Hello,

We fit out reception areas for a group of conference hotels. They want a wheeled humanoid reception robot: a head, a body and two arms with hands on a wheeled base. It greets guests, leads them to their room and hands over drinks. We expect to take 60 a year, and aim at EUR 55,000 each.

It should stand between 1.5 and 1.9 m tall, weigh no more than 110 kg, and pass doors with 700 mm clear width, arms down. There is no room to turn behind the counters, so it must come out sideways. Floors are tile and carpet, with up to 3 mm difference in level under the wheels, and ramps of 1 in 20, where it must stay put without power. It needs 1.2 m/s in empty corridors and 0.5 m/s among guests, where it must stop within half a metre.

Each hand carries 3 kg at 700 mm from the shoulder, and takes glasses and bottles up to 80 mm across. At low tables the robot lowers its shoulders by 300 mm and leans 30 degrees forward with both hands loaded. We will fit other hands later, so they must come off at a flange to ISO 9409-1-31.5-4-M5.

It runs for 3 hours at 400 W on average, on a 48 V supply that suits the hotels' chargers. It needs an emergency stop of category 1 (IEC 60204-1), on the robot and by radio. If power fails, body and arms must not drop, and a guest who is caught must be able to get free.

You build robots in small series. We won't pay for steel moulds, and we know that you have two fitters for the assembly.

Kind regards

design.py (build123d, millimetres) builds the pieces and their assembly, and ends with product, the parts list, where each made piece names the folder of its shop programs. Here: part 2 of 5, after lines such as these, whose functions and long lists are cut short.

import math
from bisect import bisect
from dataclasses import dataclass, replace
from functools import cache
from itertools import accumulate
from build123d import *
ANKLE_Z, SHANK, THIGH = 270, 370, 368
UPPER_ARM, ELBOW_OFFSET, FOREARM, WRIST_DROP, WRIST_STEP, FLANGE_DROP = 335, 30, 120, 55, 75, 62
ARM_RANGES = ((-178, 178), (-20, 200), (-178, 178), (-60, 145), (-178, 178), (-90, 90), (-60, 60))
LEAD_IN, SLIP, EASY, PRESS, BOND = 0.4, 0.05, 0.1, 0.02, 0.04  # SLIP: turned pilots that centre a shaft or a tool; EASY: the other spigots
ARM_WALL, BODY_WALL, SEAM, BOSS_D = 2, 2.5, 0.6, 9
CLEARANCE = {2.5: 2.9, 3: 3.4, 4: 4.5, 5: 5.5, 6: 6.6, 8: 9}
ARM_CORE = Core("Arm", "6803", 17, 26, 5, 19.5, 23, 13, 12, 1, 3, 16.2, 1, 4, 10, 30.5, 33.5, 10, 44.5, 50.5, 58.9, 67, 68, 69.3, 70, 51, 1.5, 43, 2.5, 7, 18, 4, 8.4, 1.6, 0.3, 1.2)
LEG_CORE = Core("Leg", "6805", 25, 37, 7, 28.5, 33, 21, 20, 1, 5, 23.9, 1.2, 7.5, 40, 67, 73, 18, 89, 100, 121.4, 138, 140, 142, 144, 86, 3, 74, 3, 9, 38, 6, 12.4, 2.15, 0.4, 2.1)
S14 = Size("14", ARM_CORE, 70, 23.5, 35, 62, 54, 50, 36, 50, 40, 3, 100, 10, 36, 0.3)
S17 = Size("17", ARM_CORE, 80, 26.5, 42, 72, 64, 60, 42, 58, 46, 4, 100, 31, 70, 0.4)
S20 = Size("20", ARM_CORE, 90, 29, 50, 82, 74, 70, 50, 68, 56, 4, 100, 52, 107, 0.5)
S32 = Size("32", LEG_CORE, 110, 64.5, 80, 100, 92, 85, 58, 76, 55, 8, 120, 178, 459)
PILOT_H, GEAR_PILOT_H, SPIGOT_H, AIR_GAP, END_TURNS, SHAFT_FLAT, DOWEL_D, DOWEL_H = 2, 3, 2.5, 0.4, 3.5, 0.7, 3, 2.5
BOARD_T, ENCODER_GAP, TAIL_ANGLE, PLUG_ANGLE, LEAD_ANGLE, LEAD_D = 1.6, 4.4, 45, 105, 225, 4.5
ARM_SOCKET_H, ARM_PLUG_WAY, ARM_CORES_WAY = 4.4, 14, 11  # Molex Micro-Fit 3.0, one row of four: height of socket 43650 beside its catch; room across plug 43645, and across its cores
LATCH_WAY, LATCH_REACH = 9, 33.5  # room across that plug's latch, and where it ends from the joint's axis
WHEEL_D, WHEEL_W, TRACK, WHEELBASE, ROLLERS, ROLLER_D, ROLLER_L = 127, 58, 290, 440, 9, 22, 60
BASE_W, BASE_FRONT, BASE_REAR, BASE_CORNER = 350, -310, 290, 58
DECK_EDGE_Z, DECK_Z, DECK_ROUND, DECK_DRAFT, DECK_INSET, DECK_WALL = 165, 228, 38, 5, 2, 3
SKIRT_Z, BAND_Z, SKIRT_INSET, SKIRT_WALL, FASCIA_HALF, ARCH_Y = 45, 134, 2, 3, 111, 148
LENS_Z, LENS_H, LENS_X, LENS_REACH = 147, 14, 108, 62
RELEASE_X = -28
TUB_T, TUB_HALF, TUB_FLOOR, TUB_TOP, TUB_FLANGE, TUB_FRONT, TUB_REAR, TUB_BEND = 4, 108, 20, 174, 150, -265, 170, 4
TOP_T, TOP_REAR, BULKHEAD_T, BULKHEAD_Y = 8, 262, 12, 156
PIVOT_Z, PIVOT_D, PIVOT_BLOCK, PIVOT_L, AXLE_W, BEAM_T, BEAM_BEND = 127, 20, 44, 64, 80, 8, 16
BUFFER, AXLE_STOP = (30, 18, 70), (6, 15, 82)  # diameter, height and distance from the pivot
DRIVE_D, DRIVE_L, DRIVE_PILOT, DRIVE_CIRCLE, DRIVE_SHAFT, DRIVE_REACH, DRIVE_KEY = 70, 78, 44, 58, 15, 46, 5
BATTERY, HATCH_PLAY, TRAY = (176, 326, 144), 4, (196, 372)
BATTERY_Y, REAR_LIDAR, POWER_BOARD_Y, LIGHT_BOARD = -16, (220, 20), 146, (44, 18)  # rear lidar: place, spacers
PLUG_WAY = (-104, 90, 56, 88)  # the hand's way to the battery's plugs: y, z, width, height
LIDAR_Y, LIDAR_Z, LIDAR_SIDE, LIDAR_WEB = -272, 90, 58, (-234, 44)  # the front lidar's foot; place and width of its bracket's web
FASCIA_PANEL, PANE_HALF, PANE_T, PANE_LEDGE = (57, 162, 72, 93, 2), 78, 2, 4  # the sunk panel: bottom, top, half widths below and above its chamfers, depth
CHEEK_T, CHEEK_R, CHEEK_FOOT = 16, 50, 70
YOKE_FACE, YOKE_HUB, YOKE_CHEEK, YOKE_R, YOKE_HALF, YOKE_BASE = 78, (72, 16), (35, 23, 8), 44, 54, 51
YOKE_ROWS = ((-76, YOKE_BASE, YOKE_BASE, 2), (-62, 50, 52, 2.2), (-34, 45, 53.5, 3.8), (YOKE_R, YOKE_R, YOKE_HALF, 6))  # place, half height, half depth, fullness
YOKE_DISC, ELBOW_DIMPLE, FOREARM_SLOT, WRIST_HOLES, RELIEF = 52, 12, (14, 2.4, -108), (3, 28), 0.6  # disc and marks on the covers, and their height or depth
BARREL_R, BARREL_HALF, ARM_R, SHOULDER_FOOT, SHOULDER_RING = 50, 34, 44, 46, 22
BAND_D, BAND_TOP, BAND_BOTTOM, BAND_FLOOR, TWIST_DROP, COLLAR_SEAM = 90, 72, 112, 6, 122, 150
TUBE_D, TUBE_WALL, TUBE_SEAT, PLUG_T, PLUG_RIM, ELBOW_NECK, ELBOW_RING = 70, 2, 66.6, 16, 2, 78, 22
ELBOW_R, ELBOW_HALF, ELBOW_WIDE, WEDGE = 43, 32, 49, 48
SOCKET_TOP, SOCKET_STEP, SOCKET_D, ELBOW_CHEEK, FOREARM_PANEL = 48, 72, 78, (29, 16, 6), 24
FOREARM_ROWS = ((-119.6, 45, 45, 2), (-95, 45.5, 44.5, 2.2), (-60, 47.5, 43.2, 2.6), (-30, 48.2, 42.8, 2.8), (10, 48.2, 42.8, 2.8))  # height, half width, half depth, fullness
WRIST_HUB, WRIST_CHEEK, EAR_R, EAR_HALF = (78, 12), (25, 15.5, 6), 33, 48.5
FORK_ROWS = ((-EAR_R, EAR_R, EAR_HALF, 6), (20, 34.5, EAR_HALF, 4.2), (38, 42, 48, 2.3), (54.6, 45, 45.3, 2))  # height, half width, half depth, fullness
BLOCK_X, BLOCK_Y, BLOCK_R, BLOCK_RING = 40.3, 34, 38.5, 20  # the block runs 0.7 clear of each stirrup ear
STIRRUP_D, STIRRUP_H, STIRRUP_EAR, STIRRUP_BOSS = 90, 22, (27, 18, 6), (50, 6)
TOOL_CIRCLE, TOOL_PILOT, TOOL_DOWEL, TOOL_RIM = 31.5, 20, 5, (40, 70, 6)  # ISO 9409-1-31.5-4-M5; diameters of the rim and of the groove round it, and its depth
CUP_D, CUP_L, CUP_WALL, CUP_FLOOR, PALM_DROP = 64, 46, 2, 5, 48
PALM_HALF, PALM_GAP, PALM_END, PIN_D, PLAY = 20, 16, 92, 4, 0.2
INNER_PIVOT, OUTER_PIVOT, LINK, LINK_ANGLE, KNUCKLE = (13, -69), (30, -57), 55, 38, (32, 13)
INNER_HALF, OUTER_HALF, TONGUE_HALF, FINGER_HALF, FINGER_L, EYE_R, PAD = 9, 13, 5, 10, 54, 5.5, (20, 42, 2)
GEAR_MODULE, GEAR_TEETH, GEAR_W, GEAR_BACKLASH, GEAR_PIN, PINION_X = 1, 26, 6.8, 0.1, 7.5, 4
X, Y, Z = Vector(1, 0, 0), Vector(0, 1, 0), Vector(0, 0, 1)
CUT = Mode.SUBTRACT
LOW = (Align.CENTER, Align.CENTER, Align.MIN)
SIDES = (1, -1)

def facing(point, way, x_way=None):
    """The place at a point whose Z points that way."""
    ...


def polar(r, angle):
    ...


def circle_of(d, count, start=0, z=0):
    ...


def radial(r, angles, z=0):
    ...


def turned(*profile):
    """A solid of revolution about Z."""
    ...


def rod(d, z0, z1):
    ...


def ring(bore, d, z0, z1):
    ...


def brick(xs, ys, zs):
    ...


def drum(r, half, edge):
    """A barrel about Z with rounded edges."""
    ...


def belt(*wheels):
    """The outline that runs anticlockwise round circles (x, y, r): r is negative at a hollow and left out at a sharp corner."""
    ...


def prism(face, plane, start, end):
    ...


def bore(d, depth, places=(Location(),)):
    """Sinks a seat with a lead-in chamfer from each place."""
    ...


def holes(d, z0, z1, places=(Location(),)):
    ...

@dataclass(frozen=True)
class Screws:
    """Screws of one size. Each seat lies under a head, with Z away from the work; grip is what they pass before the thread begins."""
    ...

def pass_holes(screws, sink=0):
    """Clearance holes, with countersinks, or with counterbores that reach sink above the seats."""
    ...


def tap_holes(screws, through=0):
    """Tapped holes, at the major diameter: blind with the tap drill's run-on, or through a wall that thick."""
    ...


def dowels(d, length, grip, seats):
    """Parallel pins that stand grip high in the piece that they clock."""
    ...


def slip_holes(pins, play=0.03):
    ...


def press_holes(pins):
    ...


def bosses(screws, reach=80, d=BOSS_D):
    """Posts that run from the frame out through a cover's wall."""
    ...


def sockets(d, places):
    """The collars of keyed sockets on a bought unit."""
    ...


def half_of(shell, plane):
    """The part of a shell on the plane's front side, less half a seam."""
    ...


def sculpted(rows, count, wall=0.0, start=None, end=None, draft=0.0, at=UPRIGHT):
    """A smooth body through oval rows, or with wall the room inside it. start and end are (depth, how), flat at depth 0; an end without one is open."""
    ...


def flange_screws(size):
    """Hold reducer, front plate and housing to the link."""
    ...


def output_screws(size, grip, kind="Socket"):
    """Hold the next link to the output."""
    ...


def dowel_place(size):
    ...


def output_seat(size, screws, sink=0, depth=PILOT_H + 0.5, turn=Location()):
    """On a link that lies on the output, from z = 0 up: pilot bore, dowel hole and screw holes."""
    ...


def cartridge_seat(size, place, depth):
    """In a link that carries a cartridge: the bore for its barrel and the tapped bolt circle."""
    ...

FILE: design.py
def make_pin(d, length):
    with BuildPart() as pin:
        add(turned((0, 0), (d, 0, 0.1 * d), (d, length, 0.1 * d), (0, length)))
    return pin.part


# ---------------------------------------------------------------- arm
# Each piece lies in the frame of its link: the origin on the joint's axis, the arm hanging along -Z.

SPAN = ARM_CORE.span / 2
IDLER = Pos(0, 0, -ARM_CORE.span) * Rot(180, 0, 0)  # the second cheek, seen from the driven one
PITCH_OUT = facing((-YOKE_FACE, 0, 0), X, Y)
ROLL_OUT = facing((0, SPAN, 0), Y, -X)
ROLL_JOINT = facing((0, SPAN, 0), Y, -Z) * Rot(0, 0, -60)
TWIST_OUT = facing((0, 0, -TWIST_DROP), -Z, X)
ELBOW_PLACE = Pos(0, -ELBOW_OFFSET, -UPPER_ARM)
ELBOW_JOINT = facing((SPAN, 0, 0), X, Z) * Rot(0, 0, -20)
ELBOW_OUT = facing((SPAN, 0, 0), X, Y)
FOREARM_AXIS = Pos(0, ELBOW_OFFSET, 0)
FOREARM_JOINT = FOREARM_AXIS * facing((0, 0, -FOREARM), -Z, X)
FOREARM_OUT = facing((0, 0, WRIST_DROP), -Z, Y)
WRIST1_OUT = facing((0, SPAN, 0), Y, Z)
WRIST1_JOINT = facing((0, SPAN, 0), Y, -Z)
WRIST2_JOINT = facing((SPAN, 0, -WRIST_STEP), X, Z)
WRIST2_OUT = facing((SPAN, 0, 0), X, -Z)
HUB_FOOT = 3  # the ledge of a hub on which its cheeks stand
PLUG_WINDOW, SMALL_BUSH, ELBOW_WAY, HARNESS_WAY = 19, (12, 6), (14, 24), 7
SHOULDER_RING_Y = SPAN - ARM_CORE.mount - SHOULDER_RING / 2
PLUG_PLACE = facing((0, 0, -UPPER_ARM + ELBOW_NECK), Z, X)
TUBE_ANGLES, TUBE_COVER_ANGLES = (30, 150, 210, 330), (78, 102)
SEAT_WALL, SEAT_DEPTH = (TUBE_D - TUBE_SEAT) / 2, PLUG_T - PLUG_RIM + 0.5

YOKE_HUB_SCREWS = output_screws(S20, 5)
YOKE_CHEEK_OUT = output_screws(S20, YOKE_CHEEK[2], "Countersunk")
YOKE_CHEEK_SCREWS = Screws("Countersunk", 5, 16, YOKE_CHEEK[2], tuple(Pos(YOKE_FACE - (YOKE_HUB[1] + HUB_FOOT) / 2, s * 9.5, YOKE_CHEEK[2]) for s in SIDES))
YOKE_DOWELS = dowels(5, 16, YOKE_CHEEK[2], (seat * Pos(0, s * 9) for seat, s in zip(YOKE_CHEEK_SCREWS.seats, SIDES)))
YOKE_COVER_SCREWS = Screws("Button", 3, 8, 2, tuple(facing((-YOKE_FACE + 6, y * 5.5, s * (YOKE_HUB[0] / 2 + 2)), Z * s) for y in SIDES for s in SIDES))
BAND_SCREWS = Screws("Countersunk", 5, 12, BAND_FLOOR, tuple(facing((x * 10, SHOULDER_RING_Y + y * 6, -SHOULDER_FOOT - BAND_FLOOR), -Z) for x in SIDES for y in SIDES))
BAND_DOWELS = dowels(5, 12, BAND_FLOOR, (facing((s * 19, SHOULDER_RING_Y, -SHOULDER_FOOT - BAND_FLOOR), -Z) for s in SIDES))
BARREL_COVER_SCREWS = Screws("Button", 3, 8, 3, tuple(Pos(0, SHOULDER_RING_Y + y * 6) * Rot(0, s * 60, 0) * Pos(0, 0, S20.flange / 2 + 3) for y in SIDES for s in SIDES))
ARM_HUB_SCREWS = output_screws(S17, 6)
TUBE_SCREWS = Screws("Button", 4, 10, SEAT_WALL, radial(TUBE_D / 2, TUBE_ANGLES, (PLUG_T + PLUG_RIM) / 2))
TUBE_COVER_SCREWS = Screws("Button", 3, 10, SEAT_WALL + 2, radial(TUBE_D / 2 + 2, TUBE_COVER_ANGLES, (PLUG_T + PLUG_RIM) / 2))
TUBE_TOP = TWIST_OUT * Rot(0, 0, 180)
ELBOW_RING_X = SPAN - ARM_CORE.mount - ELBOW_RING / 2
PLUG_SCREWS = Screws("Socket", 5, 16, 6, tuple(Pos(ELBOW_RING_X + x * 5.5, y * 15, 6) for x in SIDES for y in SIDES))
ELBOW_CHEEK_OUT = output_screws(S17, ELBOW_CHEEK[2], "Countersunk")
ELBOW_CHEEK_SCREWS = Screws("Countersunk", 4, 12, ELBOW_CHEEK[2], tuple(Pos(ELBOW_OFFSET + s * x, -SOCKET_STEP + y, ELBOW_CHEEK[2]) for s in SIDES for x, y in ((8.5, 5.5), (ARM_PLUG_WAY / 2 + 4, 19.5))))
ELBOW_DOWELS = dowels(4, 12, ELBOW_CHEEK[2], (Pos(ELBOW_OFFSET + s * 12.5, -SOCKET_STEP + 12, ELBOW_CHEEK[2]) for s in SIDES))
FOREARM_COVER_SCREWS = Screws("Button", 3, 8, 2, tuple(facing((x * 6, ELBOW_OFFSET + y * (SPAN + 2), -SOCKET_TOP - down), Y * y) for y, down in ((-1, 7), (1, 7), (1, 18)) for x in SIDES))
WRIST_HUB_SCREWS = output_screws(S14, 2.8)
WRIST_CHEEK_OUT = output_screws(S14, WRIST_CHEEK[2], "Countersunk")
WRIST_CHEEK_SCREWS = Screws("Countersunk", 3, 12, WRIST_CHEEK[2], tuple(Pos(WRIST_DROP - 7, s * 7, WRIST_CHEEK[2]) for s in SIDES))
WRIST_DOWELS = dowels(3, 12, WRIST_CHEEK[2], (seat * Pos(0, s * 5.5) for seat, s in zip(WRIST_CHEEK_SCREWS.seats, SIDES)))
FORK_COVER_SCREWS = Screws("Button", 3, 8, 2, radial(WRIST_HUB[0] / 2 + 2, (50, 130, -50, -130), WRIST_DROP - 6))
BLOCK_RING_Y = SPAN - ARM_CORE.mount - BLOCK_RING / 2
BLOCK_COVER_SCREWS = Screws("Button", 3, 8, 3, tuple(Pos(0, BLOCK_RING_Y + y * 5.5) * Rot(0, s * 60, 0) * Pos(0, 0, S14.flange / 2 + 3) for y in SIDES for s in SIDES))
EAR_T = STIRRUP_EAR[2] + STIRRUP_BOSS[1]
EAR_OUT = output_screws(S14, EAR_T, "Countersunk").only(1, 2, 4, 5)
EAR_SCREWS = Screws("Countersunk", 4, 12, STIRRUP_EAR[2], tuple(Pos(FLANGE_DROP - 12, s * 10.5, EAR_T) for s in SIDES))
TOOL_SCREWS = Screws("Button", 5, 12, CUP_FLOOR, tuple(p * Rot(180, 0, 0) for p in circle_of(TOOL_CIRCLE, 4, 45, -CUP_FLOOR)))
TOOL_DOWEL_AT = Pos(0, TOOL_CIRCLE / 2)


def cheek_bores(size, thickness, screws):
    """A cheek takes the output's pilot or the idler bearing in the same seat."""
    output_seat(size, screws, depth=size.core.bearing_w)
    holes(size.core.lip, 0, thickness)


def cable_slot(x0, x1, y=0.0, angle=0, width=HARNESS_WAY - 0.6):
    r = width / 2
    with Locations(Pos((x0 + x1) / 2, y) * Rot(0, 0, angle)):
        add(prism(belt(((x0 - x1) / 2 + r, 0, r), ((x1 - x0) / 2 - r, 0, r)), Plane.XY, -20, 20), mode=CUT)


def make_yoke_hub():
    (high, thick), (_, foot, cheek) = YOKE_HUB, YOKE_CHEEK
    with BuildPart() as hub:
        with BuildSketch():
            RectangleRounded(2 * SPAN, high, 8)
        extrude(amount=thick)
        with BuildSketch():
            side = [(SPAN - 8, -high / 2 + 8, 8), (SPAN + cheek - 4, -foot + 4, 4), (SPAN + cheek - 4, foot - 4, 4), (SPAN - 8, high / 2 - 8, 8)]
            add(belt(*side, *[(-x, -y, r) for x, y, r in side]))
        extrude(amount=HUB_FOOT)
        output_seat(S20, YOKE_HUB_SCREWS, thick)
        holes(ARM_CORE.lip - 5, 0, thick)
        add(brick((0, SPAN), (-4.5, 4.5), (thick - 7, thick)), mode=CUT)  # cable way
        into = PITCH_OUT.inverse()
        tap_holes(YOKE_CHEEK_SCREWS.at(into * ROLL_OUT, into * ROLL_OUT * IDLER))
        press_holes(YOKE_DOWELS.at(into * ROLL_OUT, into * ROLL_OUT * IDLER))
        tap_holes(YOKE_COVER_SCREWS.at(into))
    return hub.part


def make_yoke_cheek():
    r, foot, thick = YOKE_CHEEK
    end = YOKE_FACE - HUB_FOOT
    with BuildPart() as cheek:
        with BuildSketch():
            add(belt((0, 0, r), (end - 2, -foot + 2, 2), (end - 2, foot - 2, 2)))
        extrude(amount=thick)
        cheek_bores(S20, thick, YOKE_CHEEK_OUT)
        pass_holes(YOKE_CHEEK_SCREWS)
        slip_holes(YOKE_DOWELS)
        cable_slot(end - 24, end - 4)
    return cheek.part


def yoke_body(wall):
    rows = [(x, -high, high, -deep, deep, n, 0) for x, high, deep, n in YOKE_ROWS]
    return sculpted(rows, 22, wall, end=(YOKE_R, "disc"), at=Plane(origin=(0, 0, 0), x_dir=X, z_dir=Y))


def make_yoke_cover():
    swing = ARM_RANGES[1][1] - 180
    reach = (BAND_D / 2 + 1.2) / math.cos(math.radians(swing))
    with BuildPart() as room:
        add(yoke_body(ARM_WALL))
        add(bosses(YOKE_COVER_SCREWS.only(0, 1)), mode=CUT)
    with BuildPart() as cover:
        add(yoke_body(0))
        add(Rot(-90, 0, 0) * rod(YOKE_DISC, 40, 60) & Pos(0, RELIEF) * yoke_body(0))  # the disc over the roll axis
        add(brick((-100, 100), (-100, SEAM / 2), (-100, 100)), mode=CUT)
        add(room.part, mode=CUT)
        with BuildSketch(Plane.XZ):  # the way of the upper arm
            lean = reach + 70 * math.tan(math.radians(swing))
            Polygon((-lean, -70), (70, -70), (70, 70), (-lean, 70), (-reach, 0), align=None)
            Circle(BARREL_R + 1.5)
        extrude(amount=BARREL_HALF + 0.7, both=True, mode=CUT)
        pass_holes(YOKE_COVER_SCREWS.only(0, 1), 30)
    return cover.part


def make_shoulder_ring():
    r = S20.flange / 2
    with BuildPart() as body:
        with BuildSketch(Plane.XZ.offset(-SHOULDER_RING_Y)):
            add(belt((0, 0, r), (-26, -SHOULDER_FOOT), (26, -SHOULDER_FOOT)))
        extrude(amount=SHOULDER_RING / 2, both=True)
        cartridge_seat(S20, ROLL_JOINT, SHOULDER_RING)
        tap_holes(BAND_SCREWS, 14)
        press_holes(BAND_DOWELS)
        tap_holes(BARREL_COVER_SCREWS, 9)
    return body.part


def band_profile():
    top, mount = -SHOULDER_FOOT, -TWIST_DROP + ARM_CORE.mount
    return [(0, top), (S17.barrel + 5, top, LEAD_IN), (S17.barrel + 5, -BAND_TOP), (BAND_D, -BAND_TOP, 0.8), (BAND_D, -BAND_BOTTOM, 0.8), (S17.flange + 2, -BAND_BOTTOM, LEAD_IN),
            (S17.flange + 2, mount), (S17.barrel, mount, LEAD_IN), (S17.barrel, top - BAND_FLOOR), (0, top - BAND_FLOOR)]


def make_arm_band():
    """The black band is the socket of the upper arm's twist joint."""
    with BuildPart() as band:
        add(turned(*band_profile()))
        tap_holes(flange_screws(S17).at(TWIST_OUT))
        pass_holes(BAND_SCREWS)
        slip_holes(BAND_DOWELS)
        with BuildSketch(Plane.XY.offset(-SHOULDER_FOOT)):  # plug window
            with Locations((S17.barrel / 2 + 8, 0)):
                RectangleRounded(26, 24, 6.5)
        extrude(amount=-PLUG_WINDOW, mode=CUT)
    return band.part


@cache
def barrel_shell():
    def body(wall):
        return [Rot(90, 0, 0) * drum(BARREL_R - wall, BARREL_HALF - wall, 7 - wall), rod(2 * (ARM_R - wall), -2, -BAND_TOP + 0.3 - wall)]

    def cheek_ways(wall):
        top, fall = -YOKE_R - 4.5 - wall, 1 + 60 * math.tan(math.radians(ARM_RANGES[1][1] - 180))
        return [prism(belt((0, top), (60, top - fall), (60, 10), (-60, 10), (-60, top - fall)), Plane.XZ, s * (BARREL_HALF + 0.05 - wall), s * 60) for s in SIDES]
    with BuildPart() as room:
        add(body(ARM_WALL))
        add(bosses(BARREL_COVER_SCREWS) + cheek_ways(ARM_WALL), mode=CUT)
    with BuildPart() as shell:
        add(body(0))
        add(room.part, mode=CUT)
        add([*cheek_ways(0), Rot(90, 0, 0) * rod(S20.output + 3, -50, 50), rod(S17.barrel + 5.8, -SHOULDER_FOOT + 0.4, -BAND_TOP)], mode=CUT)
        add([(Pos(0, 3 * s) * way) & brick((-11, 11), (-60, 60), (-SHOULDER_FOOT + 0.4, -BAND_TOP)) for s, way in zip(SIDES, cheek_ways(0))], mode=CUT)  # blunt corners
        pass_holes(BARREL_COVER_SCREWS, 10)
    return shell.part


def make_shoulder_cover(rear):
    return half_of(barrel_shell(), Plane((0, SHOULDER_RING_Y, 0), z_dir=Y if rear else -Y))


def plug_profile(through):
    d = TUBE_SEAT - EASY
    inner = [(ARM_CORE.lip - 5, PLUG_T, LEAD_IN), (ARM_CORE.lip - 5, PILOT_H + 0.5), (ARM_CORE.seat, PILOT_H + 0.5), (ARM_CORE.seat, 0, LEAD_IN)]
    cupped = [(d - 14, PLUG_T, LEAD_IN), (d - 14, 6), (0, 6), (0, 0)]
    return [(TUBE_D, 0, 0.3), (TUBE_D, PLUG_RIM), (d, PLUG_RIM), (d, PLUG_T, 0.8), *(inner if through else cupped)]


def make_arm_hub():
    with BuildPart() as hub:
        add(turned(*plug_profile(True)))
        holes(DOWEL_D + 0.1, 0, DOWEL_H + 0.5, [dowel_place(S17)])
        pass_holes(ARM_HUB_SCREWS, PLUG_T)
        tap_holes(TUBE_SCREWS)
        tap_holes(TUBE_COVER_SCREWS)
    return hub.part

def make_elbow_plug():
    with BuildPart() as plug:
        add(turned(*plug_profile(False)))
        pass_holes(PLUG_SCREWS)
        holes(SMALL_BUSH[0], 0, 6, [Pos(ELBOW_RING_X, 0)])
        tap_holes(TUBE_SCREWS, 11)
        tap_holes(TUBE_COVER_SCREWS, 11)
    return plug.part


def tube_ends():
    return -UPPER_ARM + ELBOW_NECK + PLUG_RIM, -TWIST_DROP - PLUG_RIM


def make_arm_tube():
    low, high = tube_ends()
    with BuildPart() as tube:
        add(ring(TUBE_D - 2 * TUBE_WALL, TUBE_D, low, high))
        bore(TUBE_SEAT, SEAT_DEPTH, [Pos(0, 0, high), Pos(0, 0, low) * Rot(180, 0, 0)])
        for screws in (TUBE_SCREWS, TUBE_COVER_SCREWS):
            holes(CLEARANCE[screws.d], 1, -screws.grip - 1, screws.at(TUBE_TOP, PLUG_PLACE).seats)
    return tube.part


def make_elbow_ring():
    r, foot = S17.flange / 2, 25
    with BuildPart() as body:
        with BuildSketch(Plane.YZ.offset(ELBOW_RING_X)):
            add(belt((0, 0, r), (32.5, 35.6, -8), (ELBOW_OFFSET + foot, ELBOW_NECK - 10), (ELBOW_OFFSET + foot, ELBOW_NECK), (ELBOW_OFFSET - foot, ELBOW_NECK), (-12, 46.7, -8)))
            with Locations((ELBOW_OFFSET, ELBOW_NECK)):  # cable way
                SlotOverall(2 * ELBOW_WAY[1], ELBOW_WAY[0] + 1, 90, mode=CUT)
        extrude(amount=ELBOW_RING / 2, both=True)
        cartridge_seat(S17, ELBOW_JOINT, ELBOW_RING)
        tap_holes(PLUG_SCREWS.at(ELBOW_PLACE.inverse() * PLUG_PLACE))
    return body.part


@cache
def upper_arm_shell():
    side = Plane.YZ.shift_origin((0, -ELBOW_OFFSET, -UPPER_ARM))

    def body(wall):
        with BuildPart() as part:
            add(rod(2 * (ARM_R - wall), -BAND_BOTTOM - SEAM + wall, -UPPER_ARM))
            with BuildSketch(side):  # room for the forearm's heel when the elbow bends back
                with Locations(Rot(0, 0, WEDGE)):
                    add(belt((0, wall), (0, -120), (130, -120), (130, wall)))
            extrude(amount=60, both=True, mode=CUT)
            add(ELBOW_PLACE * Rot(0, 90, 0) * drum(ELBOW_R - wall, ELBOW_HALF + wall, 1.5))
        return part.part
    screws = TUBE_COVER_SCREWS.at(TUBE_TOP, PLUG_PLACE)
    with BuildPart() as room:
        add(body(ARM_WALL))
        add(bosses(replace(screws, grip=2)), mode=CUT)
    with BuildPart() as shell:
        add(body(0))
        add(room.part, mode=CUT)
        for s in SIDES:  # the cheeks of the forearm lie here
            add(ELBOW_PLACE * Rot(0, 90, 0) * rod(2 * ELBOW_R + 3, s * (ELBOW_HALF + 0.05), s * 60), mode=CUT)
        add(ring(2 * ARM_R - 1, 2 * ARM_R + 2, -COLLAR_SEAM, -COLLAR_SEAM - 0.8), mode=CUT)
        pass_holes(screws, 12)
    return shell.part


def make_upper_arm_cover(left):
    return half_of(upper_arm_shell(), Plane((0, 0, 0), z_dir=X if left else -X))


def make_elbow_cheek(driven):
    r, foot, thick = ELBOW_CHEEK
    with BuildPart() as cheek:
        with BuildSketch():
            add(belt((0, 0, r), (-1, -43.5, -12), (ELBOW_OFFSET - foot + 2, -SOCKET_STEP + 2, 2), (ELBOW_OFFSET + foot - 2, -SOCKET_STEP + 2, 2), (ELBOW_OFFSET + foot - 14, -40, 14)))
        extrude(amount=thick)
        pass_holes(ELBOW_CHEEK_SCREWS)
        if driven:
            cheek_bores(S17, thick, ELBOW_CHEEK_OUT)
            slip_holes(ELBOW_DOWELS)
            cable_slot(ELBOW_OFFSET - 10, ELBOW_OFFSET + 10, -SOCKET_TOP - 5, 90, ARM_CORES_WAY)
        else:
            bore(ARM_CORE.seat, ARM_CORE.bearing_w, [Rot(180, 0, 0)])
            holes(ARM_CORE.lip, 0, thick)
            mirror(about=Plane.XZ, mode=Mode.REPLACE)
    return cheek.part


def make_forearm_socket():
    mount = -FOREARM + ARM_CORE.mount
    into = FOREARM_AXIS.inverse()
    with BuildPart() as socket:
        with BuildSketch(Plane.XY.offset(-SOCKET_TOP)):
            Circle(SOCKET_D / 2)
            Rectangle(2 * SPAN, 2 * SPAN, mode=Mode.INTERSECT)
        extrude(amount=SOCKET_TOP - SOCKET_STEP)
        add(rod(SOCKET_D, -SOCKET_STEP, -SOCKET_STEP - HUB_FOOT))
        add(rod(S14.flange, -SOCKET_STEP, mount))
        cartridge_seat(S14, into * FOREARM_JOINT, -SOCKET_TOP - mount)
        add(brick((0, SPAN), (-ARM_PLUG_WAY / 2, ARM_PLUG_WAY / 2), (-SOCKET_TOP, -SOCKET_TOP - 14)), mode=CUT)  # the drive's plug lies here
        press_holes(ELBOW_DOWELS.at(into * ELBOW_OUT))
        tap_holes(ELBOW_CHEEK_SCREWS.at(into * ELBOW_OUT, into * IDLER_ELBOW), 13)
        tap_holes(FOREARM_COVER_SCREWS.at(into), 11)
    return socket.part


IDLER_ELBOW = Pos(0, 2 * ELBOW_OFFSET) * Rot(0, 0, 180) * ELBOW_OUT  # where the screws of the second cheek sit


@cache
def forearm_shell():
    def body(wall):
        rows = [(z, -w, w, ELBOW_OFFSET - d, ELBOW_OFFSET + d, n, ELBOW_OFFSET) for z, w, d, n in FOREARM_ROWS]
        with BuildPart() as part:
            add(sculpted(rows, 8, wall))
            with BuildSketch(Plane.YZ):
                with Locations(Rot(0, 0, WEDGE + ARM_RANGES[3][0] - 1)):
                    add(belt((-90, -wall), (130, -wall), (130, 90), (-90, 90)))
            extrude(amount=60, both=True, mode=CUT)
            add(Rot(0, 90, 0) * drum(ELBOW_R - wall, ELBOW_WIDE - wall, 8 - wall))
        return part.part
    with BuildPart() as room:
        add(body(ARM_WALL))
        add(bosses(FOREARM_COVER_SCREWS, 20), mode=CUT)
    with BuildPart() as shell:
        add(body(0))
        add(room.part, mode=CUT)
        add(Rot(0, 90, 0) * rod(2 * ELBOW_R + 4, -ELBOW_HALF - 0.8, ELBOW_HALF + 0.8), mode=CUT)
        pass_holes(FOREARM_COVER_SCREWS, 12)
        holes(ELBOW_DIMPLE, ELBOW_WIDE - RELIEF, ELBOW_WIDE + 1, [Rot(0, s * 90, 0) for s in SIDES])
    return shell.part


def forearm_panel(grow):
    return brick((-FOREARM_PANEL - grow, FOREARM_PANEL + grow), (-ELBOW_R, ELBOW_OFFSET), (-FOREARM - 1, 0))


def make_forearm_front_cover():
    with BuildPart() as cover:
        add(forearm_shell())
        add(forearm_panel(0), mode=Mode.INTERSECT)
        with BuildSketch(Plane.XZ):
            with Locations((0, FOREARM_SLOT[2])):
                SlotOverall(*FOREARM_SLOT[:2])
        extrude(amount=ELBOW_R, mode=CUT)
    return cover.part


def make_forearm_cover(left):
    with BuildPart() as cover:
        add(half_of(forearm_shell(), Plane((0, 0, 0), z_dir=X if left else -X)))
        add(forearm_panel(SEAM), mode=CUT)
    return cover.part


def make_wrist_hub():
    d, thick = WRIST_HUB
    with BuildPart() as hub:
        add(rod(d, 0, thick))
        for s in SIDES:
            add(brick((s * SPAN, s * d), (-d, d), (HUB_FOOT - 1, thick)), mode=CUT)
        output_seat(S14, WRIST_HUB_SCREWS, thick)
        holes(ARM_CORE.lip - 5, 0, thick)
        add(brick((0, SPAN), (-HARNESS_WAY / 2, HARNESS_WAY / 2), (thick - 6, thick)), mode=CUT)  # cable way
        into = FOREARM_OUT.inverse()
        tap_holes(WRIST_CHEEK_SCREWS.at(into * WRIST1_OUT, into * WRIST1_OUT * IDLER))
        press_holes(WRIST_DOWELS.at(into * WRIST1_OUT, into * WRIST1_OUT * IDLER))
        tap_holes(FORK_COVER_SCREWS.at(into))
    return hub.part


def make_wrist_cheek():
    r, foot, thick = WRIST_CHEEK
    end = WRIST_DROP - HUB_FOOT + 1
    with BuildPart() as cheek:
        with BuildSketch():
            add(belt((0, 0, r), (40, -foot - 12, -12), (end - 5, -foot + 5, 5), (end - 5, foot - 5, 5), (40, foot + 12, -12)))
        extrude(amount=thick)
        cheek_bores(S14, thick, WRIST_CHEEK_OUT)
        pass_holes(WRIST_CHEEK_SCREWS)
        slip_holes(WRIST_DOWELS)
        cable_slot(end - 20, end - 2.5)
    return cheek.part


def make_wrist_fork_cover():
    def body(wall):
        return sculpted([(z, -wide, wide, -deep, deep, n, 0) for z, wide, deep, n in FORK_ROWS], 22, wall, (EAR_R, "disc"))
    screws = FORK_COVER_SCREWS.only(0, 1)
    with BuildPart() as room:
        add(body(ARM_WALL))
        add(bosses(screws, 20), mode=CUT)
    with BuildPart() as cover:
        add(body(0))
        add(brick((-100, 100), (-100, SEAM / 2), (-100, 100)), mode=CUT)
        add(room.part, mode=CUT)
        add(brick((-100, 100), (-100, BLOCK_Y + 0.7), (-100, BLOCK_X + 1)), mode=CUT)  # the way of the wrist block
        pass_holes(screws, 12)
    return cover.part


def make_wrist_frame():
    """Two crossed rings, one for each wrist drive."""
    r, blend = S14.flange / 2, 9.5

    def paddle(centre, way):
        """One ring seen along its axis, with the other ring edge on."""
        flanks = [BLOCK_RING_Y + s * BLOCK_RING / 2 for s in SIDES[::way]]
        roots = [x + s * way * blend for x, s in zip(flanks, SIDES)]
        hollows = [(x, centre + way * math.sqrt((r + blend + 0.5) ** 2 - x * x), -blend) for x in roots]
        return belt((0, centre, r), hollows[0], *[(x, centre + way * (WRIST_STEP + r + 1)) for x in flanks], hollows[1])
    with BuildPart() as frame:
        with BuildSketch(Plane.XZ):
            add(paddle(0, -1))
        extrude(amount=2 * r, both=True)
        with BuildSketch(Plane.YZ):
            add(paddle(-WRIST_STEP, 1))
        extrude(amount=2 * r, both=True, mode=Mode.INTERSECT)
        for place in (WRIST1_JOINT, WRIST2_JOINT):
            holes(S14.flange + 1, 0, -ARM_CORE.mount, [place])
            cartridge_seat(S14, place, BLOCK_RING)
        tap_holes(BLOCK_COVER_SCREWS, 9)
    return frame.part


@cache
def wrist_shell():
    def body(wall):
        x, y, r = BLOCK_X - wall, BLOCK_Y - wall, BLOCK_R - wall
        with BuildPart() as part:
            with BuildSketch(Plane.YZ):
                add(belt((0, -WRIST_STEP, r), (y + 60, -EAR_R + 2, -60), (y, 60), (-y, 60), (-y - 60, -EAR_R + 2, -60)))
            extrude(amount=60, both=True)
            with BuildSketch(Plane.XZ):
                add(belt((0, 0, x), (-x, -130), (x, -130)))
            extrude(amount=60, both=True, mode=Mode.INTERSECT)
            fillet([e for e in part.edges() if abs(abs(e.center().Y) - y) < 5 and e.center().Z > -WRIST_STEP and abs(e.center().X) > x - 0.01
                    or e.geom_type == GeomType.CIRCLE], 4.5 - wall)
        return part.part
    with BuildPart() as room:
        add(body(ARM_WALL))
        add(bosses(BLOCK_COVER_SCREWS, 20), mode=CUT)
    with BuildPart() as shell:
        add(body(0))
        add(room.part, mode=CUT)
        add(Rot(90, 0, 0) * rod(S14.barrel + 2, -60, 60), mode=CUT)
        add(WRIST1_JOINT * brick((0, LATCH_REACH), (-LATCH_WAY / 2, LATCH_WAY / 2), (-ARM_CORE.board, -ARM_CORE.rim)), mode=CUT)  # groove for the plug's latch
        add(Pos(0, 0, -WRIST_STEP) * Rot(0, 90, 0) * rod(STIRRUP_BOSS[0] + 2, -60, 60), mode=CUT)
        pass_holes(BLOCK_COVER_SCREWS, 10)
        holes(WRIST_HOLES[0], BLOCK_Y - 5, BLOCK_Y + 5, [facing((s * WRIST_HOLES[1], 0, -WRIST_HOLES[1]), Y) for s in SIDES])
    return shell.part


def make_wrist_cover(rear):
    return half_of(wrist_shell(), Plane((0, BLOCK_RING_Y, 0), z_dir=Y if rear else -Y))


def make_stirrup_ear():
    (r, foot, thick), (boss, proud) = STIRRUP_EAR, STIRRUP_BOSS
    end = FLANGE_DROP - HUB_FOOT
    with BuildPart() as ear:
        with BuildSketch(Plane.XY.offset(proud)):
            add(belt((0, 0, r), (end - 2, -foot + 2, 2), (end - 2, foot - 2, 2)))
        extrude(amount=thick)
        add(rod(boss, 0, proud))
        output_seat(S14, EAR_OUT, depth=ARM_CORE.bearing_w)
        holes(ARM_CORE.lip, 0, EAR_T - 1.5)
        add(prism(belt((0, 0, HARNESS_WAY / 2), (end - 12, 0, HARNESS_WAY / 2)), Plane.XY, 0, EAR_T - 1.5), mode=CUT)  # cable groove
        pass_holes(EAR_SCREWS)
    return ear.part


def make_stirrup_base():
    """The tool flange, to ISO 9409-1-31.5-4-M5."""
    flat, (rim, groove, deep) = SPAN + STIRRUP_BOSS[1], TOOL_RIM
    floor = deep + 4
    with BuildPart() as base:
        add(rod(STIRRUP_D, 0, STIRRUP_H))
        add(ring(rim, groove, 0, deep), mode=CUT)
        for s in SIDES:
            add(brick((s * flat, s * STIRRUP_D), (-STIRRUP_D, STIRRUP_D), (HUB_FOOT, STIRRUP_H)), mode=CUT)
        holes(STIRRUP_D - 30, floor, STIRRUP_H)
        bore(TOOL_PILOT, floor, [Rot(180, 0, 0)])
        add(brick((0, flat), (-HARNESS_WAY / 2, HARNESS_WAY / 2), (9, STIRRUP_H)), mode=CUT)  # cable way
        tap_holes(TOOL_SCREWS, floor)
        holes(TOOL_DOWEL + 0.02, 0, 8, [TOOL_DOWEL_AT])
        into = Pos(0, 0, FLANGE_DROP)
        tap_holes(EAR_SCREWS.at(into * WRIST2_OUT, into * WRIST2_OUT * IDLER))
    return base.part


# ---------------------------------------------------------------- gripper
# The links lie in XZ with the origin on their first pin; the fixed pieces have theirs on the tool flange.

LINK_END = polar(LINK, -LINK_ANGLE)
HEEL = (OUTER_PIVOT[0] - INNER_PIVOT[0], OUTER_PIVOT[1] - INNER_PIVOT[1])
PINION_AT = (PINION_X, INNER_PIVOT[1] + math.sqrt((GEAR_MODULE * GEAR_TEETH) ** 2 - (INNER_PIVOT[0] - PINION_X) ** 2))
PALM_TOP = -CUP_L + 6
CUP_SCREWS = Screws("Button", 3, 8, CUP_WALL, radial(CUP_D / 2, (60, 120, 240, 300), -CUP_L + 3))
GRIP_SERVO = ((PINION_X - 13, PINION_X + 13), (-PALM_GAP, INNER_HALF - 1), (-58, -14))
GRIP_SERVO_SCREWS = Screws("Countersunk", 3, 10, PALM_HALF - PALM_GAP, tuple(facing((x, -PALM_HALF, -53.5), -Y) for x in (-4, 12)))
GRIP_SOCKET, HAND_CAMERA_SOCKET = Pos(0, 0, GRIP_SERVO[2][1]), Pos(0, -10, -PALM_END + 9)
HAND_CAMERA_SCREWS = Screws("Countersunk", 3, 8, PALM_HALF - PALM_GAP, tuple(facing((x * 6.5, s * PALM_HALF, -PALM_END + 5), Y * s) for s in SIDES for x in SIDES))
PRESS_HOLE, RUNNING_HOLE = PIN_D - 0.03, PIN_D + 0.03
PAD_X = -INNER_PIVOT[0] + 0.2


def pin_holes(d, points):
    holes(d, -30, 30, [facing((x, 0, z), Y) for x, z in points])


def cup_profile():
    return [(10, PILOT_H), (TOOL_PILOT - SLIP, PILOT_H, LEAD_IN), (TOOL_PILOT - SLIP, 0), (CUP_D, 0, 0.8), (CUP_D, -CUP_L, 0.3), (CUP_D - 2 * CUP_WALL, -CUP_L, LEAD_IN),
            (CUP_D - 2 * CUP_WALL, -CUP_FLOOR), (10, -CUP_FLOOR)]


def make_gripper_cup():
    with BuildPart() as cup:
        add(turned(*cup_profile()))
        pass_holes(TOOL_SCREWS)
        holes(TOOL_DOWEL - 0.03, 0, -CUP_FLOOR, [TOOL_DOWEL_AT])
        holes(CLEARANCE[3], 1, -CUP_WALL - 1, CUP_SCREWS.seats)
    return cup.part


def make_palm():
    (ox, oz), (xs, _, _) = OUTER_PIVOT, GRIP_SERVO
    with BuildPart() as palm:
        with BuildSketch(Plane.XZ):
            add(belt((-CUP_D / 2 - 1, -PALM_DROP), (-ox, oz - 0.5, 6), (-8, -PALM_END + 6, 6), (8, -PALM_END + 6, 6), (ox, oz - 0.5, 6), (CUP_D / 2 + 1, -PALM_DROP)))
        extrude(amount=PALM_HALF, both=True)
        add(brick((-50, 50), (-PALM_GAP, PALM_GAP), (-PALM_DROP, -PALM_END)), mode=CUT)
        add(rod(CUP_D, -CUP_L, -PALM_DROP))
        add(rod(CUP_D - 2 * CUP_WALL - EASY, PALM_TOP, -CUP_L))
        with BuildSketch(Plane.XY.offset(PALM_TOP)):  # window for servo and pinion
            with Locations((PINION_X - 0.5, 0)):
                RectangleRounded(xs[1] - xs[0] + 8, 2 * PALM_GAP, 3.5)
        extrude(amount=-PALM_DROP - PALM_TOP, mode=CUT)
        pin_holes(PRESS_HOLE, [(s * x, z) for s in SIDES for x, z in (INNER_PIVOT, OUTER_PIVOT)])
        pass_holes(GRIP_SERVO_SCREWS)
        pass_holes(HAND_CAMERA_SCREWS)
        tap_holes(CUP_SCREWS)
    return palm.part


def make_inner_link():
    """Lies along X; its gear stands on the +Y face."""
    with BuildPart() as link:
        with BuildSketch(Plane.XZ):
            add(belt((0, 0, EYE_R + 0.5), (LINK, 0, EYE_R - 1)))
        extrude(amount=INNER_HALF, both=True)
        add(Rot(90, 0, 0) * rod(2 * EYE_R - 1, INNER_HALF, PALM_GAP - PLAY))
        add(brick((LINK - 13, LINK + 10), (-TONGUE_HALF - PLAY / 2, TONGUE_HALF + PLAY / 2), (-10, 10)), mode=CUT)
        pin_holes(RUNNING_HOLE, [(0, 0)])
        pin_holes(PRESS_HOLE, [(LINK, 0)])
        holes(DOWEL_D - 0.03, -30, 30, [facing((GEAR_PIN, 0, 0), Y)])
    return link.part


def make_outer_link():
    (kx, kz), (ex, ez) = KNUCKLE, LINK_END
    with BuildPart() as link:
        with BuildSketch(Plane.XZ):
            add(belt((0, 0, 5), (kx - 9, kz - 16, -4.5), (ex, ez, EYE_R + 1.5), (kx + 1, kz - 2, 9), (1, 17.2, -12)))
        extrude(amount=OUTER_HALF, both=True)
        add(Rot(90, 0, 0) * rod(9, -PALM_GAP + PLAY, PALM_GAP - PLAY))
        add(brick((kx - 12, ex + 20), (-TONGUE_HALF - PLAY / 2, TONGUE_HALF + PLAY / 2), (ez + 13, ez - 20)), mode=CUT)
        pin_holes(RUNNING_HOLE, [(0, 0)])
        pin_holes(PRESS_HOLE, [LINK_END])
    return link.part


def make_finger():
    face = PAD_X + PAD[2]
    with BuildPart() as finger:
        with BuildSketch(Plane.XZ):
            add(belt((face + 2, -FINGER_L + 2, 2), (face + 6, -FINGER_L + 3, 3), (2, -20, 6), (14, -2, -4.5), (*HEEL, EYE_R), (0, 0, EYE_R), (face + 2, -11, 2)))
        extrude(amount=FINGER_HALF, both=True)
        for s in SIDES:  # the tongue that runs in both links
            add(brick((-30, 40), (s * TONGUE_HALF, s * FINGER_HALF), (-8, 30)), mode=CUT)
        pin_holes(RUNNING_HOLE, [(0, 0), HEEL])
    return finger.part


def make_finger_pad():
    with BuildPart() as pad:
        with BuildSketch():
            RectangleRounded(PAD[0], PAD[1], 2)
        extrude(amount=PAD[2])
    return pad.part


def make_finger_gear():
    """A tooth lies on +X; the drive pin stands a quarter of a pitch beside it, so that two of these mesh."""
    pitch_r, pressure = GEAR_MODULE * GEAR_TEETH / 2, math.radians(20)
    base, tip, root = pitch_r * math.cos(pressure), pitch_r + GEAR_MODULE, pitch_r - 1.25 * GEAR_MODULE

    def half_tooth(r):
        roll = math.acos(min(base / r, 1))
        return math.degrees((math.pi * GEAR_MODULE / 2 - GEAR_BACKLASH) / (2 * pitch_r) + math.tan(pressure) - pressure - math.tan(roll) + roll)
    with BuildPart() as gear:
        with BuildSketch():
            with BuildLine():
                for k in range(GEAR_TEETH):
                    a = 360 * k / GEAR_TEETH
                    for s in SIDES:
                        ThreePointArc(*[polar(r, a + s * half_tooth(r)) for r in (root, pitch_r, tip)])
                    Line(polar(tip, a - half_tooth(tip)), polar(tip, a + half_tooth(tip)))
                    Line(polar(root, a + half_tooth(root)), polar(root, a + 360 / GEAR_TEETH - half_tooth(root)))
            make_face()
        extrude(amount=GEAR_W)
        holes(RUNNING_HOLE, 0, GEAR_W)
        holes(DOWEL_D - 0.03, 0, GEAR_W, [Pos(*polar(GEAR_PIN, 90 / GEAR_TEETH))])
    return gear.part


def make_grip_servo():
    with BuildPart() as servo:
        add(brick(*GRIP_SERVO))
        fillet(servo.edges().filter_by(Axis.Z), 2)
        sockets(5, [GRIP_SOCKET])
        holes(16.2, 0, -4, [facing((PINION_AT[0], GRIP_SERVO[1][1], PINION_AT[1]), Y)])
        holes(3, -GRIP_SERVO_SCREWS.grip, -GRIP_SERVO_SCREWS.length - 2, GRIP_SERVO_SCREWS.seats)
    return servo.part


def make_grip_servo_output():
    with BuildPart() as horn:
        add(turned((0, -5), (16, -5), (16, -0.8), (20, -0.8), (20, 0), (PIN_D, 0), (PIN_D, GEAR_W - 0.5, 0.3), (0, GEAR_W - 0.5)))
        add(Pos(*polar(GEAR_PIN, 90 / GEAR_TEETH)) * rod(DOWEL_D - 0.06, 0, GEAR_W - 0.5))
    return horn.part


def make_hand_camera():
    with BuildPart() as camera:
        add(brick((-6, 6), (-PALM_GAP, PALM_GAP), (-PALM_END + 9, -PALM_END + 1)))
        add([brick((-9.5, 9.5), (s * (INNER_HALF + 0.5), s * PALM_GAP), (-PALM_END + 8, -PALM_END + 1)) for s in SIDES])
        holes(7, -PALM_END, -PALM_END + 2)
        sockets(2, [HAND_CAMERA_SOCKET])
        holes(3, -HAND_CAMERA_SCREWS.grip, -HAND_CAMERA_SCREWS.length - 2, HAND_CAMERA_SCREWS.seats)
    return camera.part


# ---------------------------------------------------------------- base
# The pieces of the base lie round the middle of the wheelbase, on the floor.

AXLE_Z = WHEEL_D / 2
TOP_Z = TUB_TOP + TOP_T
WALL_IN = TUB_HALF - TUB_T
AXLE_ROOM = WALL_IN + BEAM_T + 2
BEAM_TOP = PIVOT_Z + PIVOT_BLOCK / 2 + BEAM_T
ROCK = math.degrees(math.asin((TUB_TOP - BEAM_TOP - AXLE_STOP[1]) / (AXLE_STOP[2] + AXLE_STOP[0])))
# Both buffers are squeezed by 1. At 500 N/mm they give the axle 85 N m a degree, so that a rear wheel lifts before the axle meets its stop.
BUFFER_PLACES = [Pos(s * BUFFER[2], WHEELBASE / 2 + 20, TUB_TOP) for s in SIDES]
STOP_PLACES = [Pos(s * AXLE_STOP[2], WHEELBASE / 2 - 20, TUB_TOP) * Rot(180, 0, 0) for s in SIDES]
DRIVE_PLACES = {(s, y): facing((s * WALL_IN, y * WHEELBASE / 2, AXLE_Z), X * s, Z) for y in (-1, 1) for s in SIDES}
DRIVE_SCREWS = {y: Screws("Button", 5, wall + 8, wall, circle_of(DRIVE_CIRCLE, 4, 45, wall)) for y, wall in ((-1, TUB_T), (1, BEAM_T))}
WHEEL_SCREW = Screws("Socket", 6, 16, 3, (Pos(0, 0, DRIVE_REACH + 3),))
BULKHEAD_SCREWS = Screws("Button", 6, 16, TUB_T, tuple(facing((s * TUB_HALF, BULKHEAD_Y + BULKHEAD_T / 2, z), X * s) for s in SIDES for z in (50, 120)))
PIVOT_PLACE = facing((0, BULKHEAD_Y + BULKHEAD_T, PIVOT_Z), Y, X)
PIVOT_FLANGE = (48, 6)
PIVOT_START = WHEELBASE / 2 - PIVOT_L / 2 - BULKHEAD_Y - BULKHEAD_T  # from the bulkhead to the pivot block
BUSH_D, BUSH_L, BUSH_FLANGE = 24, 20, (30, 2)
PIVOT_SCREWS = Screws("Socket", 5, 16, PIVOT_FLANGE[1], circle_of(38, 4, 45, PIVOT_FLANGE[1]))
PIVOT_END = PIVOT_START + PIVOT_L + BUSH_FLANGE[1] + 0.1
PIVOT_END_SCREW = Screws("Socket", 6, 16, 3, (Pos(0, 0, PIVOT_END + 3),))
BEAM_SCREWS = Screws("Socket", 6, 20, BEAM_T, tuple(Pos(x * 16, WHEELBASE / 2 + y * 22, BEAM_TOP) for x in SIDES for y in SIDES))
TRAY_Z = TUB_FLOOR - TUB_T
BATTERY_SCREWS = Screws("Countersunk", 5, 12, TUB_T, tuple(facing((x * 70, BATTERY_Y + y * 140, TRAY_Z), -Z) for x in SIDES for y in SIDES))
TRAY_SCREWS = Screws("Countersunk", 4, 8, TUB_T, tuple(facing((x, BATTERY_Y + y * (TRAY[1] / 2 - 9), TRAY_Z), -Z) for x in (-75, -25, 25, 75) for y in SIDES))
BATTERY_SOCKETS = [facing((BATTERY[0] / 2, PLUG_WAY[0], PLUG_WAY[1] + 26 * k), X) for k in (0, -1, 1)]  # load, switch, charge
DRIVE_SOCKET = facing((DRIVE_D / 2, 0, -62), X)
TOP_SCREWS = Screws("Socket", 6, 20, TOP_T + TUB_T, tuple(Pos(s * 136, y, TOP_Z) for s in SIDES for y in (-235, -80, 40, 150)))
ANKLE_OUT = facing((LEG_CORE.span / 2, 0, ANKLE_Z), X, -Z)
LEG_IDLER = Pos(0, 0, -LEG_CORE.span) * Rot(180, 0, 0)
CHEEK_SCREWS = Screws("Socket", 8, 25, TOP_T, tuple(facing((ANKLE_Z - TUB_TOP, y, CHEEK_T / 2), X) for y in (-52, 0, 52)))
LEG_OUT_SCREWS = output_screws(S32, 7.5)
COWL_SCREWS = Screws("Button", 4, 10, 3, tuple(Pos(ANKLE_Z - DECK_Z - 12, y, CHEEK_T + 3) for y in (-46, 46)))
SPACER_H, SKIRT_SPACER, SHORT_SPACER = 6, 55, 30
SKIRT_SPACERS = {-1: (SKIRT_SPACER,) * 4, 1: (SKIRT_SPACER, SHORT_SPACER) * 2}  # the main switch slides past the rear skirt's short ones

SKIRT_POSTS = {y: Screws("Post", 4, 6, 0, tuple(facing((s * TUB_HALF, y * along, LENS_Z), X * s) for s in SIDES for along in (35, 130))) for y in SIDES}
SIDE_POSTS = Screws("Post", 4, 6, 0, tuple(facing((TUB_HALF, y * (ARCH_Y - 8), 78), X) for y in SIDES))
SIDE_PLACES = (Location(), Rot(0, 0, 180))
SKIRT_SCREWS = {y: Screws("Button", 4, 8, 3, tuple(seat * Pos(0, 0, length + 3) for seat, length in zip(posts.seats, SKIRT_SPACERS[y]))) for y, posts in SKIRT_POSTS.items()}
SIDE_SCREWS = Screws("Button", 4, 8, 3, tuple(seat * Pos(0, 0, SKIRT_SPACER + 3) for seat in SIDE_POSTS.seats))
DECK_SCREWS = Screws("Button", 4, 10, DECK_WALL, tuple(Pos(s * x, y, DECK_Z) for s in SIDES for x, y in ((108, -130), (108, 60), (60, 235))))
DECK_POSTS = Screws("Post", 4, 6, 0, tuple(Pos(0, 0, TOP_Z - DECK_Z) * seat for seat in DECK_SCREWS.seats))
WELL_SCREWS = Screws("Button", 4, 8, 2, tuple(Pos(0, y, TOP_Z + 2) for y in (-170, 20)))
LIDAR_PLACE = Pos(0, LIDAR_Y, LIDAR_Z) * Rot(180, 0, 0)
LIDAR_SCREWS = Screws("Socket", 4, 12, TUB_T, tuple(LIDAR_PLACE * Pos(s * 20, 0, TUB_T) for s in SIDES))
LIDAR_BRACKET_SCREWS = Screws("Socket", 4, 10, TUB_T, tuple(facing((s * 12, LIDAR_WEB[0] + 22, TUB_TOP - TUB_T), -Z) for s in SIDES))
REAR_LIDAR_SCREWS = Screws("Socket", 4, 16, TOP_T, tuple(facing((s * 20, REAR_LIDAR[0], TUB_TOP), -Z) for s in SIDES))
REAR_LIDAR_PLACE = Pos(0, REAR_LIDAR[0], TOP_Z + REAR_LIDAR[1]) * Rot(180, 0, 0)
POWER_BOARD_PLACE = Pos(0, POWER_BOARD_Y, TOP_Z)
# Length, width and sockets of the two distribution boards. A socket has the way that its mouth faces, its place along that edge, its kind and its pins.
POWER_BOARD = (124, 70, {
    "supply": (0, -1, "terminal", 2), "torso feed": (0, -14, "terminal", 2), "24 V in": (0, 13, "Micro-Fit", 4),
    "limbs": (180, -20, "terminal", 2), "chopper": (180, -8, "Micro-Fit", 4), "switch": (180, 4, "Pico-Lock", 2), "relay": (180, 16, "GH", 4),
    "front right wheel": (-90, -40, "Micro-Fit", 10), "inertial unit": (-90, -22.5, "GH", 6), "torso signal": (-90, -11, "GH", 4),
    "torso 24 V": (-90, 2, "Pico-Lock", 4), "leg": (-90, 19, "Micro-Fit", 8), "front left wheel": (-90, 40, "Micro-Fit", 10),
    "rear right wheel": (90, -40, "Micro-Fit", 10), "release": (90, -21, "Micro-Fit", 2),
    "right lights": (90, -9, "GH", 2), "left lights": (90, 9, "GH", 2), "rear left wheel": (90, 40, "Micro-Fit", 10)})
TORSO_BOARD = (110, 70, {
    "buses": (-90, -35, "GH", 10), "control computer": (-90, -19.5, "Micro-Fit", 2), "signal in": (-90, -8, "GH", 4), "feed": (-90, 3.5, "terminal", 2),
    "AI computer": (-90, 16, "Micro-Fit", 2), "24 V in": (-90, 31, "Pico-Lock", 4), "left arm": (0, -10, "Micro-Fit", 6), "waist": (0, 10, "Micro-Fit", 6),
    "right arm": (180, -10, "Micro-Fit", 6), "fan": (180, 10, "GH", 2), "neck": (90, -6, "Micro-Fit", 4)})
TERMINAL_PITCH, LIGHT_PLUGS = 5.08, (-7, 7)
LIGHT_PLACES = {(s, y): Pos(s * (BASE_W / 2 - BASE_CORNER), (BASE_REAR - BASE_CORNER) if y > 0 else (BASE_FRONT + BASE_CORNER), LENS_Z - 2)
                * Rot(0, 0, math.degrees(math.atan2(y, s)) - 90) * Pos(0, 36) for y in (-1, 1) for s in SIDES}
LIGHT_SCREWS = Screws("Button", 3, 6, BOARD_T, tuple(Pos(s * (LIGHT_BOARD[0] / 2 - 4), 0, BOARD_T) for s in SIDES))
UNITS = {  # bought boxes with two lugs: length, width, height; place; what carries them
    "Main fuse": ((50, 24, 26), facing((TUB_HALF, -54, 90), X, Z), "tub"),
    "Contactor": ((46, 42, 48), facing((TUB_HALF, 15, 90), X, Z), "tub"),
    "Converter": ((64, 58, 28), facing((TUB_HALF, 104, 78), X, Z), "tub"),
    "Braking resistor": ((120, 36, 22), facing((-TUB_HALF, 62, 56), -X, Y), "tub"),
    "Charge fuse": ((32, 20, 15), facing((0, BULKHEAD_Y + BULKHEAD_T, 54), Y, -X), "bulkhead"),
    "Safety relay": ((56, 24, 26), Pos(-112, 176, TOP_Z) * Rot(0, 0, 90), "top"),
    "Inertial unit": ((30, 26, 12), Pos(0, -120, TOP_Z) * Rot(0, 0, 90), "top"),
    "Network switch": ((50, 36, 15), Pos(0, -40, TOP_Z), "top"),
}
LIMB_CONTACTORS = [facing((-TUB_HALF, y, 90), -X, Z) for y in (-32, -92)]  # two more, in series, one for each channel of the stop
SPEAKER, LUG_T = (56, 30, 42), 3
CABLE_HOLES, CABLE_HOLE_D = ((132, 62), (132, 104), (-132, 82), (-132, 108)), 18  # through the tub's flanges and the top plate
DRIVE_HOLES = ((42, -WHEELBASE / 2), (-42, -WHEELBASE / 2))
CHARGE_AT = facing((0, BASE_REAR - SKIRT_INSET - FASCIA_PANEL[4], 100), Y)
RELEASE_AT = facing((RELEASE_X, BASE_REAR - SKIRT_INSET, LENS_Z), Y, X)


def lug_screws(size):
    return Screws("Socket", 4, 8, LUG_T, tuple(Pos(s * (size[0] / 2 + 6), 0, LUG_T) for s in SIDES))


def unit_screws(carrier):
    return [lug_screws(size).at(place) for size, place, on in UNITS.values() if on == carrier]


def board_posts(board):
    return Screws("Post", 3, 6, 0, tuple(Pos(x * (board[0] / 2 - 5), y * (board[1] / 2 - 5)) for x in SIDES for y in SIDES))


def terminals(size):
    """Two on each long side: -X and +X toward +Y, then toward -Y."""
    return [facing((x * size[0] / 4, y * size[1] / 2, min(size[2] / 2 + 1, 14)), Y * y) for y in SIDES for x in (-1, 1)]


def make_lugged_unit(size):
    with BuildPart() as unit:
        Box(*size, align=LOW)
        fillet(unit.edges().filter_by(Axis.Z), 2)
        with BuildSketch():
            SlotOverall(size[0] + 24, 12)
        extrude(amount=LUG_T)
        pass_holes(lug_screws(size))
        sockets(min(size[2] / 3, 8), terminals(size))
    return unit.part


def folded(corners, thickness, radius):
    """The section of a sheet whose middle line runs through the corners, with bends of that inside radius."""
    with BuildLine() as middle:
        FilletPolyline(*corners, radius=radius + thickness / 2)
    strips = []
    for edge in middle.edges():
        sides = [[edge @ t + Z.cross(edge % t) * (s * thickness / 2) for t in (0, 0.5, 1)] for s in SIDES]
        rims = [Edge.make_line(p[0], p[2]) if edge.geom_type == GeomType.LINE else Edge.make_three_point_arc(*p) for p in sides]
        strip = Face(Wire([*rims, *(Edge.make_line(sides[0][k], sides[1][k]) for k in (0, 2))]))
        strips.append(strip if strip.normal_at().Z > 0 else -strip)
    return strips


def drive_holes(y):
    for s in SIDES:
        holes(DRIVE_PILOT + 0.3, 0, DRIVE_SCREWS[y].grip, [DRIVE_PLACES[s, y]])
        pass_holes(DRIVE_SCREWS[y].at(DRIVE_PLACES[s, y]))


def tub_line():
    x, low, high = TUB_HALF - TUB_T / 2, TUB_FLOOR + TUB_T / 2, TUB_TOP - TUB_T / 2
    return [(-TUB_FLANGE, high), (-x, high), (-x, low), (x, low), (x, high), (TUB_FLANGE, high)]


def make_chassis_tub():
    with BuildPart() as tub:
        with BuildSketch(Plane.XZ.offset(-TUB_REAR)):
            add(folded(tub_line(), TUB_T, TUB_BEND))
        extrude(amount=TUB_REAR - TUB_FRONT)
        with BuildSketch(Plane.XY.offset(TUB_FLOOR)):  # the battery's hatch
            with Locations((0, BATTERY_Y)):
                RectangleRounded(BATTERY[0] + 2 * HATCH_PLAY, BATTERY[1] + 2 * HATCH_PLAY, HATCH_PLAY)
        extrude(amount=TUB_T, mode=CUT)
        drive_holes(-1)
        pass_holes(BULKHEAD_SCREWS)
        pass_holes(TOP_SCREWS)
        for screws in (TRAY_SCREWS, *SKIRT_POSTS.values(), SIDE_POSTS.at(*SIDE_PLACES), *unit_screws("tub"), lug_screws(UNITS["Contactor"][0]).at(*LIMB_CONTACTORS)):
            tap_holes(screws, TUB_T)
        with BuildSketch(Plane.YZ.offset(TUB_HALF)):
            with Locations(PLUG_WAY[:2]):
                RectangleRounded(*PLUG_WAY[2:], 12)
        extrude(amount=-TUB_T, mode=CUT)
        holes(CABLE_HOLE_D + 1, TUB_TOP, TUB_TOP - TUB_T, [Pos(p) for p in CABLE_HOLES])
    return tub.part


def make_battery_tray():
    """All three plugs are drawn through the left hatch. The robot is hoisted by the eyes in its spine and set on stands, and the battery is lowered on its tray."""
    with BuildPart() as tray:
        with BuildSketch(Plane.XY.offset(TRAY_Z)):
            with Locations((0, BATTERY_Y)):
                RectangleRounded(*TRAY, 8)
        extrude(amount=TUB_T)
        pass_holes(BATTERY_SCREWS)
        pass_holes(TRAY_SCREWS)
    return tray.part


def beam_line():
    x, low, high = WALL_IN + BEAM_T / 2, AXLE_Z - 38, BEAM_TOP - BEAM_T / 2
    return [(-x, low), (-x, high), (x, high), (x, low)]


def make_axle_beam():
    with BuildPart() as beam:
        with BuildSketch(Plane.XZ.offset(-WHEELBASE / 2)):
            add(folded(beam_line(), BEAM_T, BEAM_BEND))
        extrude(amount=AXLE_W / 2, both=True)
        drive_holes(1)
        pass_holes(BEAM_SCREWS)
    return beam.part


def make_bulkhead():
    with BuildPart() as wall:
        with BuildSketch(Plane.XZ.offset(-BULKHEAD_Y - BULKHEAD_T)):
            with Locations((0, 98)):
                RectangleRounded(2 * WALL_IN, 124, 6)
            with Locations((-56, 92), (56, 92)):
                RectangleRounded(46, 72, 12, mode=CUT)
        extrude(amount=BULKHEAD_T)
        bore(PIVOT_D, BULKHEAD_T, [PIVOT_PLACE])
        tap_holes(PIVOT_SCREWS.at(PIVOT_PLACE), BULKHEAD_T)
        tap_holes(BULKHEAD_SCREWS)
        tap_holes(*unit_screws("bulkhead"), BULKHEAD_T)
    return wall.part


def pivot_profile():
    (flange, thick), collar = PIVOT_FLANGE, PIVOT_START - BUSH_FLANGE[1] - 0.1
    return [(0, -10), (PIVOT_D - EASY, -10, LEAD_IN), (PIVOT_D - EASY, 0), (flange, 0, 0.3), (flange, thick, LEAD_IN), (28, thick), (28, collar, LEAD_IN),
            (PIVOT_D - 0.04, collar), (PIVOT_D - 0.04, PIVOT_END, 0.8), (0, PIVOT_END)]


def make_pivot_pin():
    with BuildPart() as pin:
        add(turned(*pivot_profile()))
        pass_holes(PIVOT_SCREWS)
        tap_holes(PIVOT_END_SCREW)
    return pin.part


def make_pivot_block():
    with BuildPart() as block:
        with BuildSketch():
            RectangleRounded(PIVOT_BLOCK, PIVOT_BLOCK, 2)
        extrude(amount=PIVOT_L / 2, both=True)
        bore(BUSH_D, PIVOT_L, [Pos(0, 0, PIVOT_L / 2), Rot(180, 0, 0) * Pos(0, 0, PIVOT_L / 2)])
        tap_holes(BEAM_SCREWS.at(facing((0, WHEELBASE / 2, PIVOT_Z), Y, X).inverse()))
    return block.part


def make_pivot_bush():
    flange, thick = BUSH_FLANGE
    with BuildPart() as bush:
        add(turned((PIVOT_D, thick, 0.5), (flange, thick), (flange, 0), (BUSH_D + 0.03, 0), (BUSH_D + 0.03, -BUSH_L, 0.5), (PIVOT_D, -BUSH_L)))
    return bush.part


def washer_profile():
    return [(CLEARANCE[6], 0), (LEG_CORE.collar - 0.5, 0, 0.3), (LEG_CORE.collar - 0.5, 3, LEAD_IN), (CLEARANCE[6], 3)]


def make_end_washer():
    with BuildPart() as washer:
        add(turned(*washer_profile()))
    return washer.part


def make_axle_buffer():
    with BuildPart() as buffer:
        add(turned((0, 7), (6, 7, 0.5), (6, 0), (BUFFER[0], 0), (BUFFER[0], -BUFFER[1]), (0, -BUFFER[1])))
    return buffer.part


def make_cable_bush(d, length):
    with BuildPart() as bush:
        add(turned((d - 2, 1.2, 0.5), (d + 2, 1.2, 0.5), (d + 2, 0), (d + 0.06, 0), (d + 0.06, -length, 0.3), (d - 2, -length, 0.3)))
    return bush.part
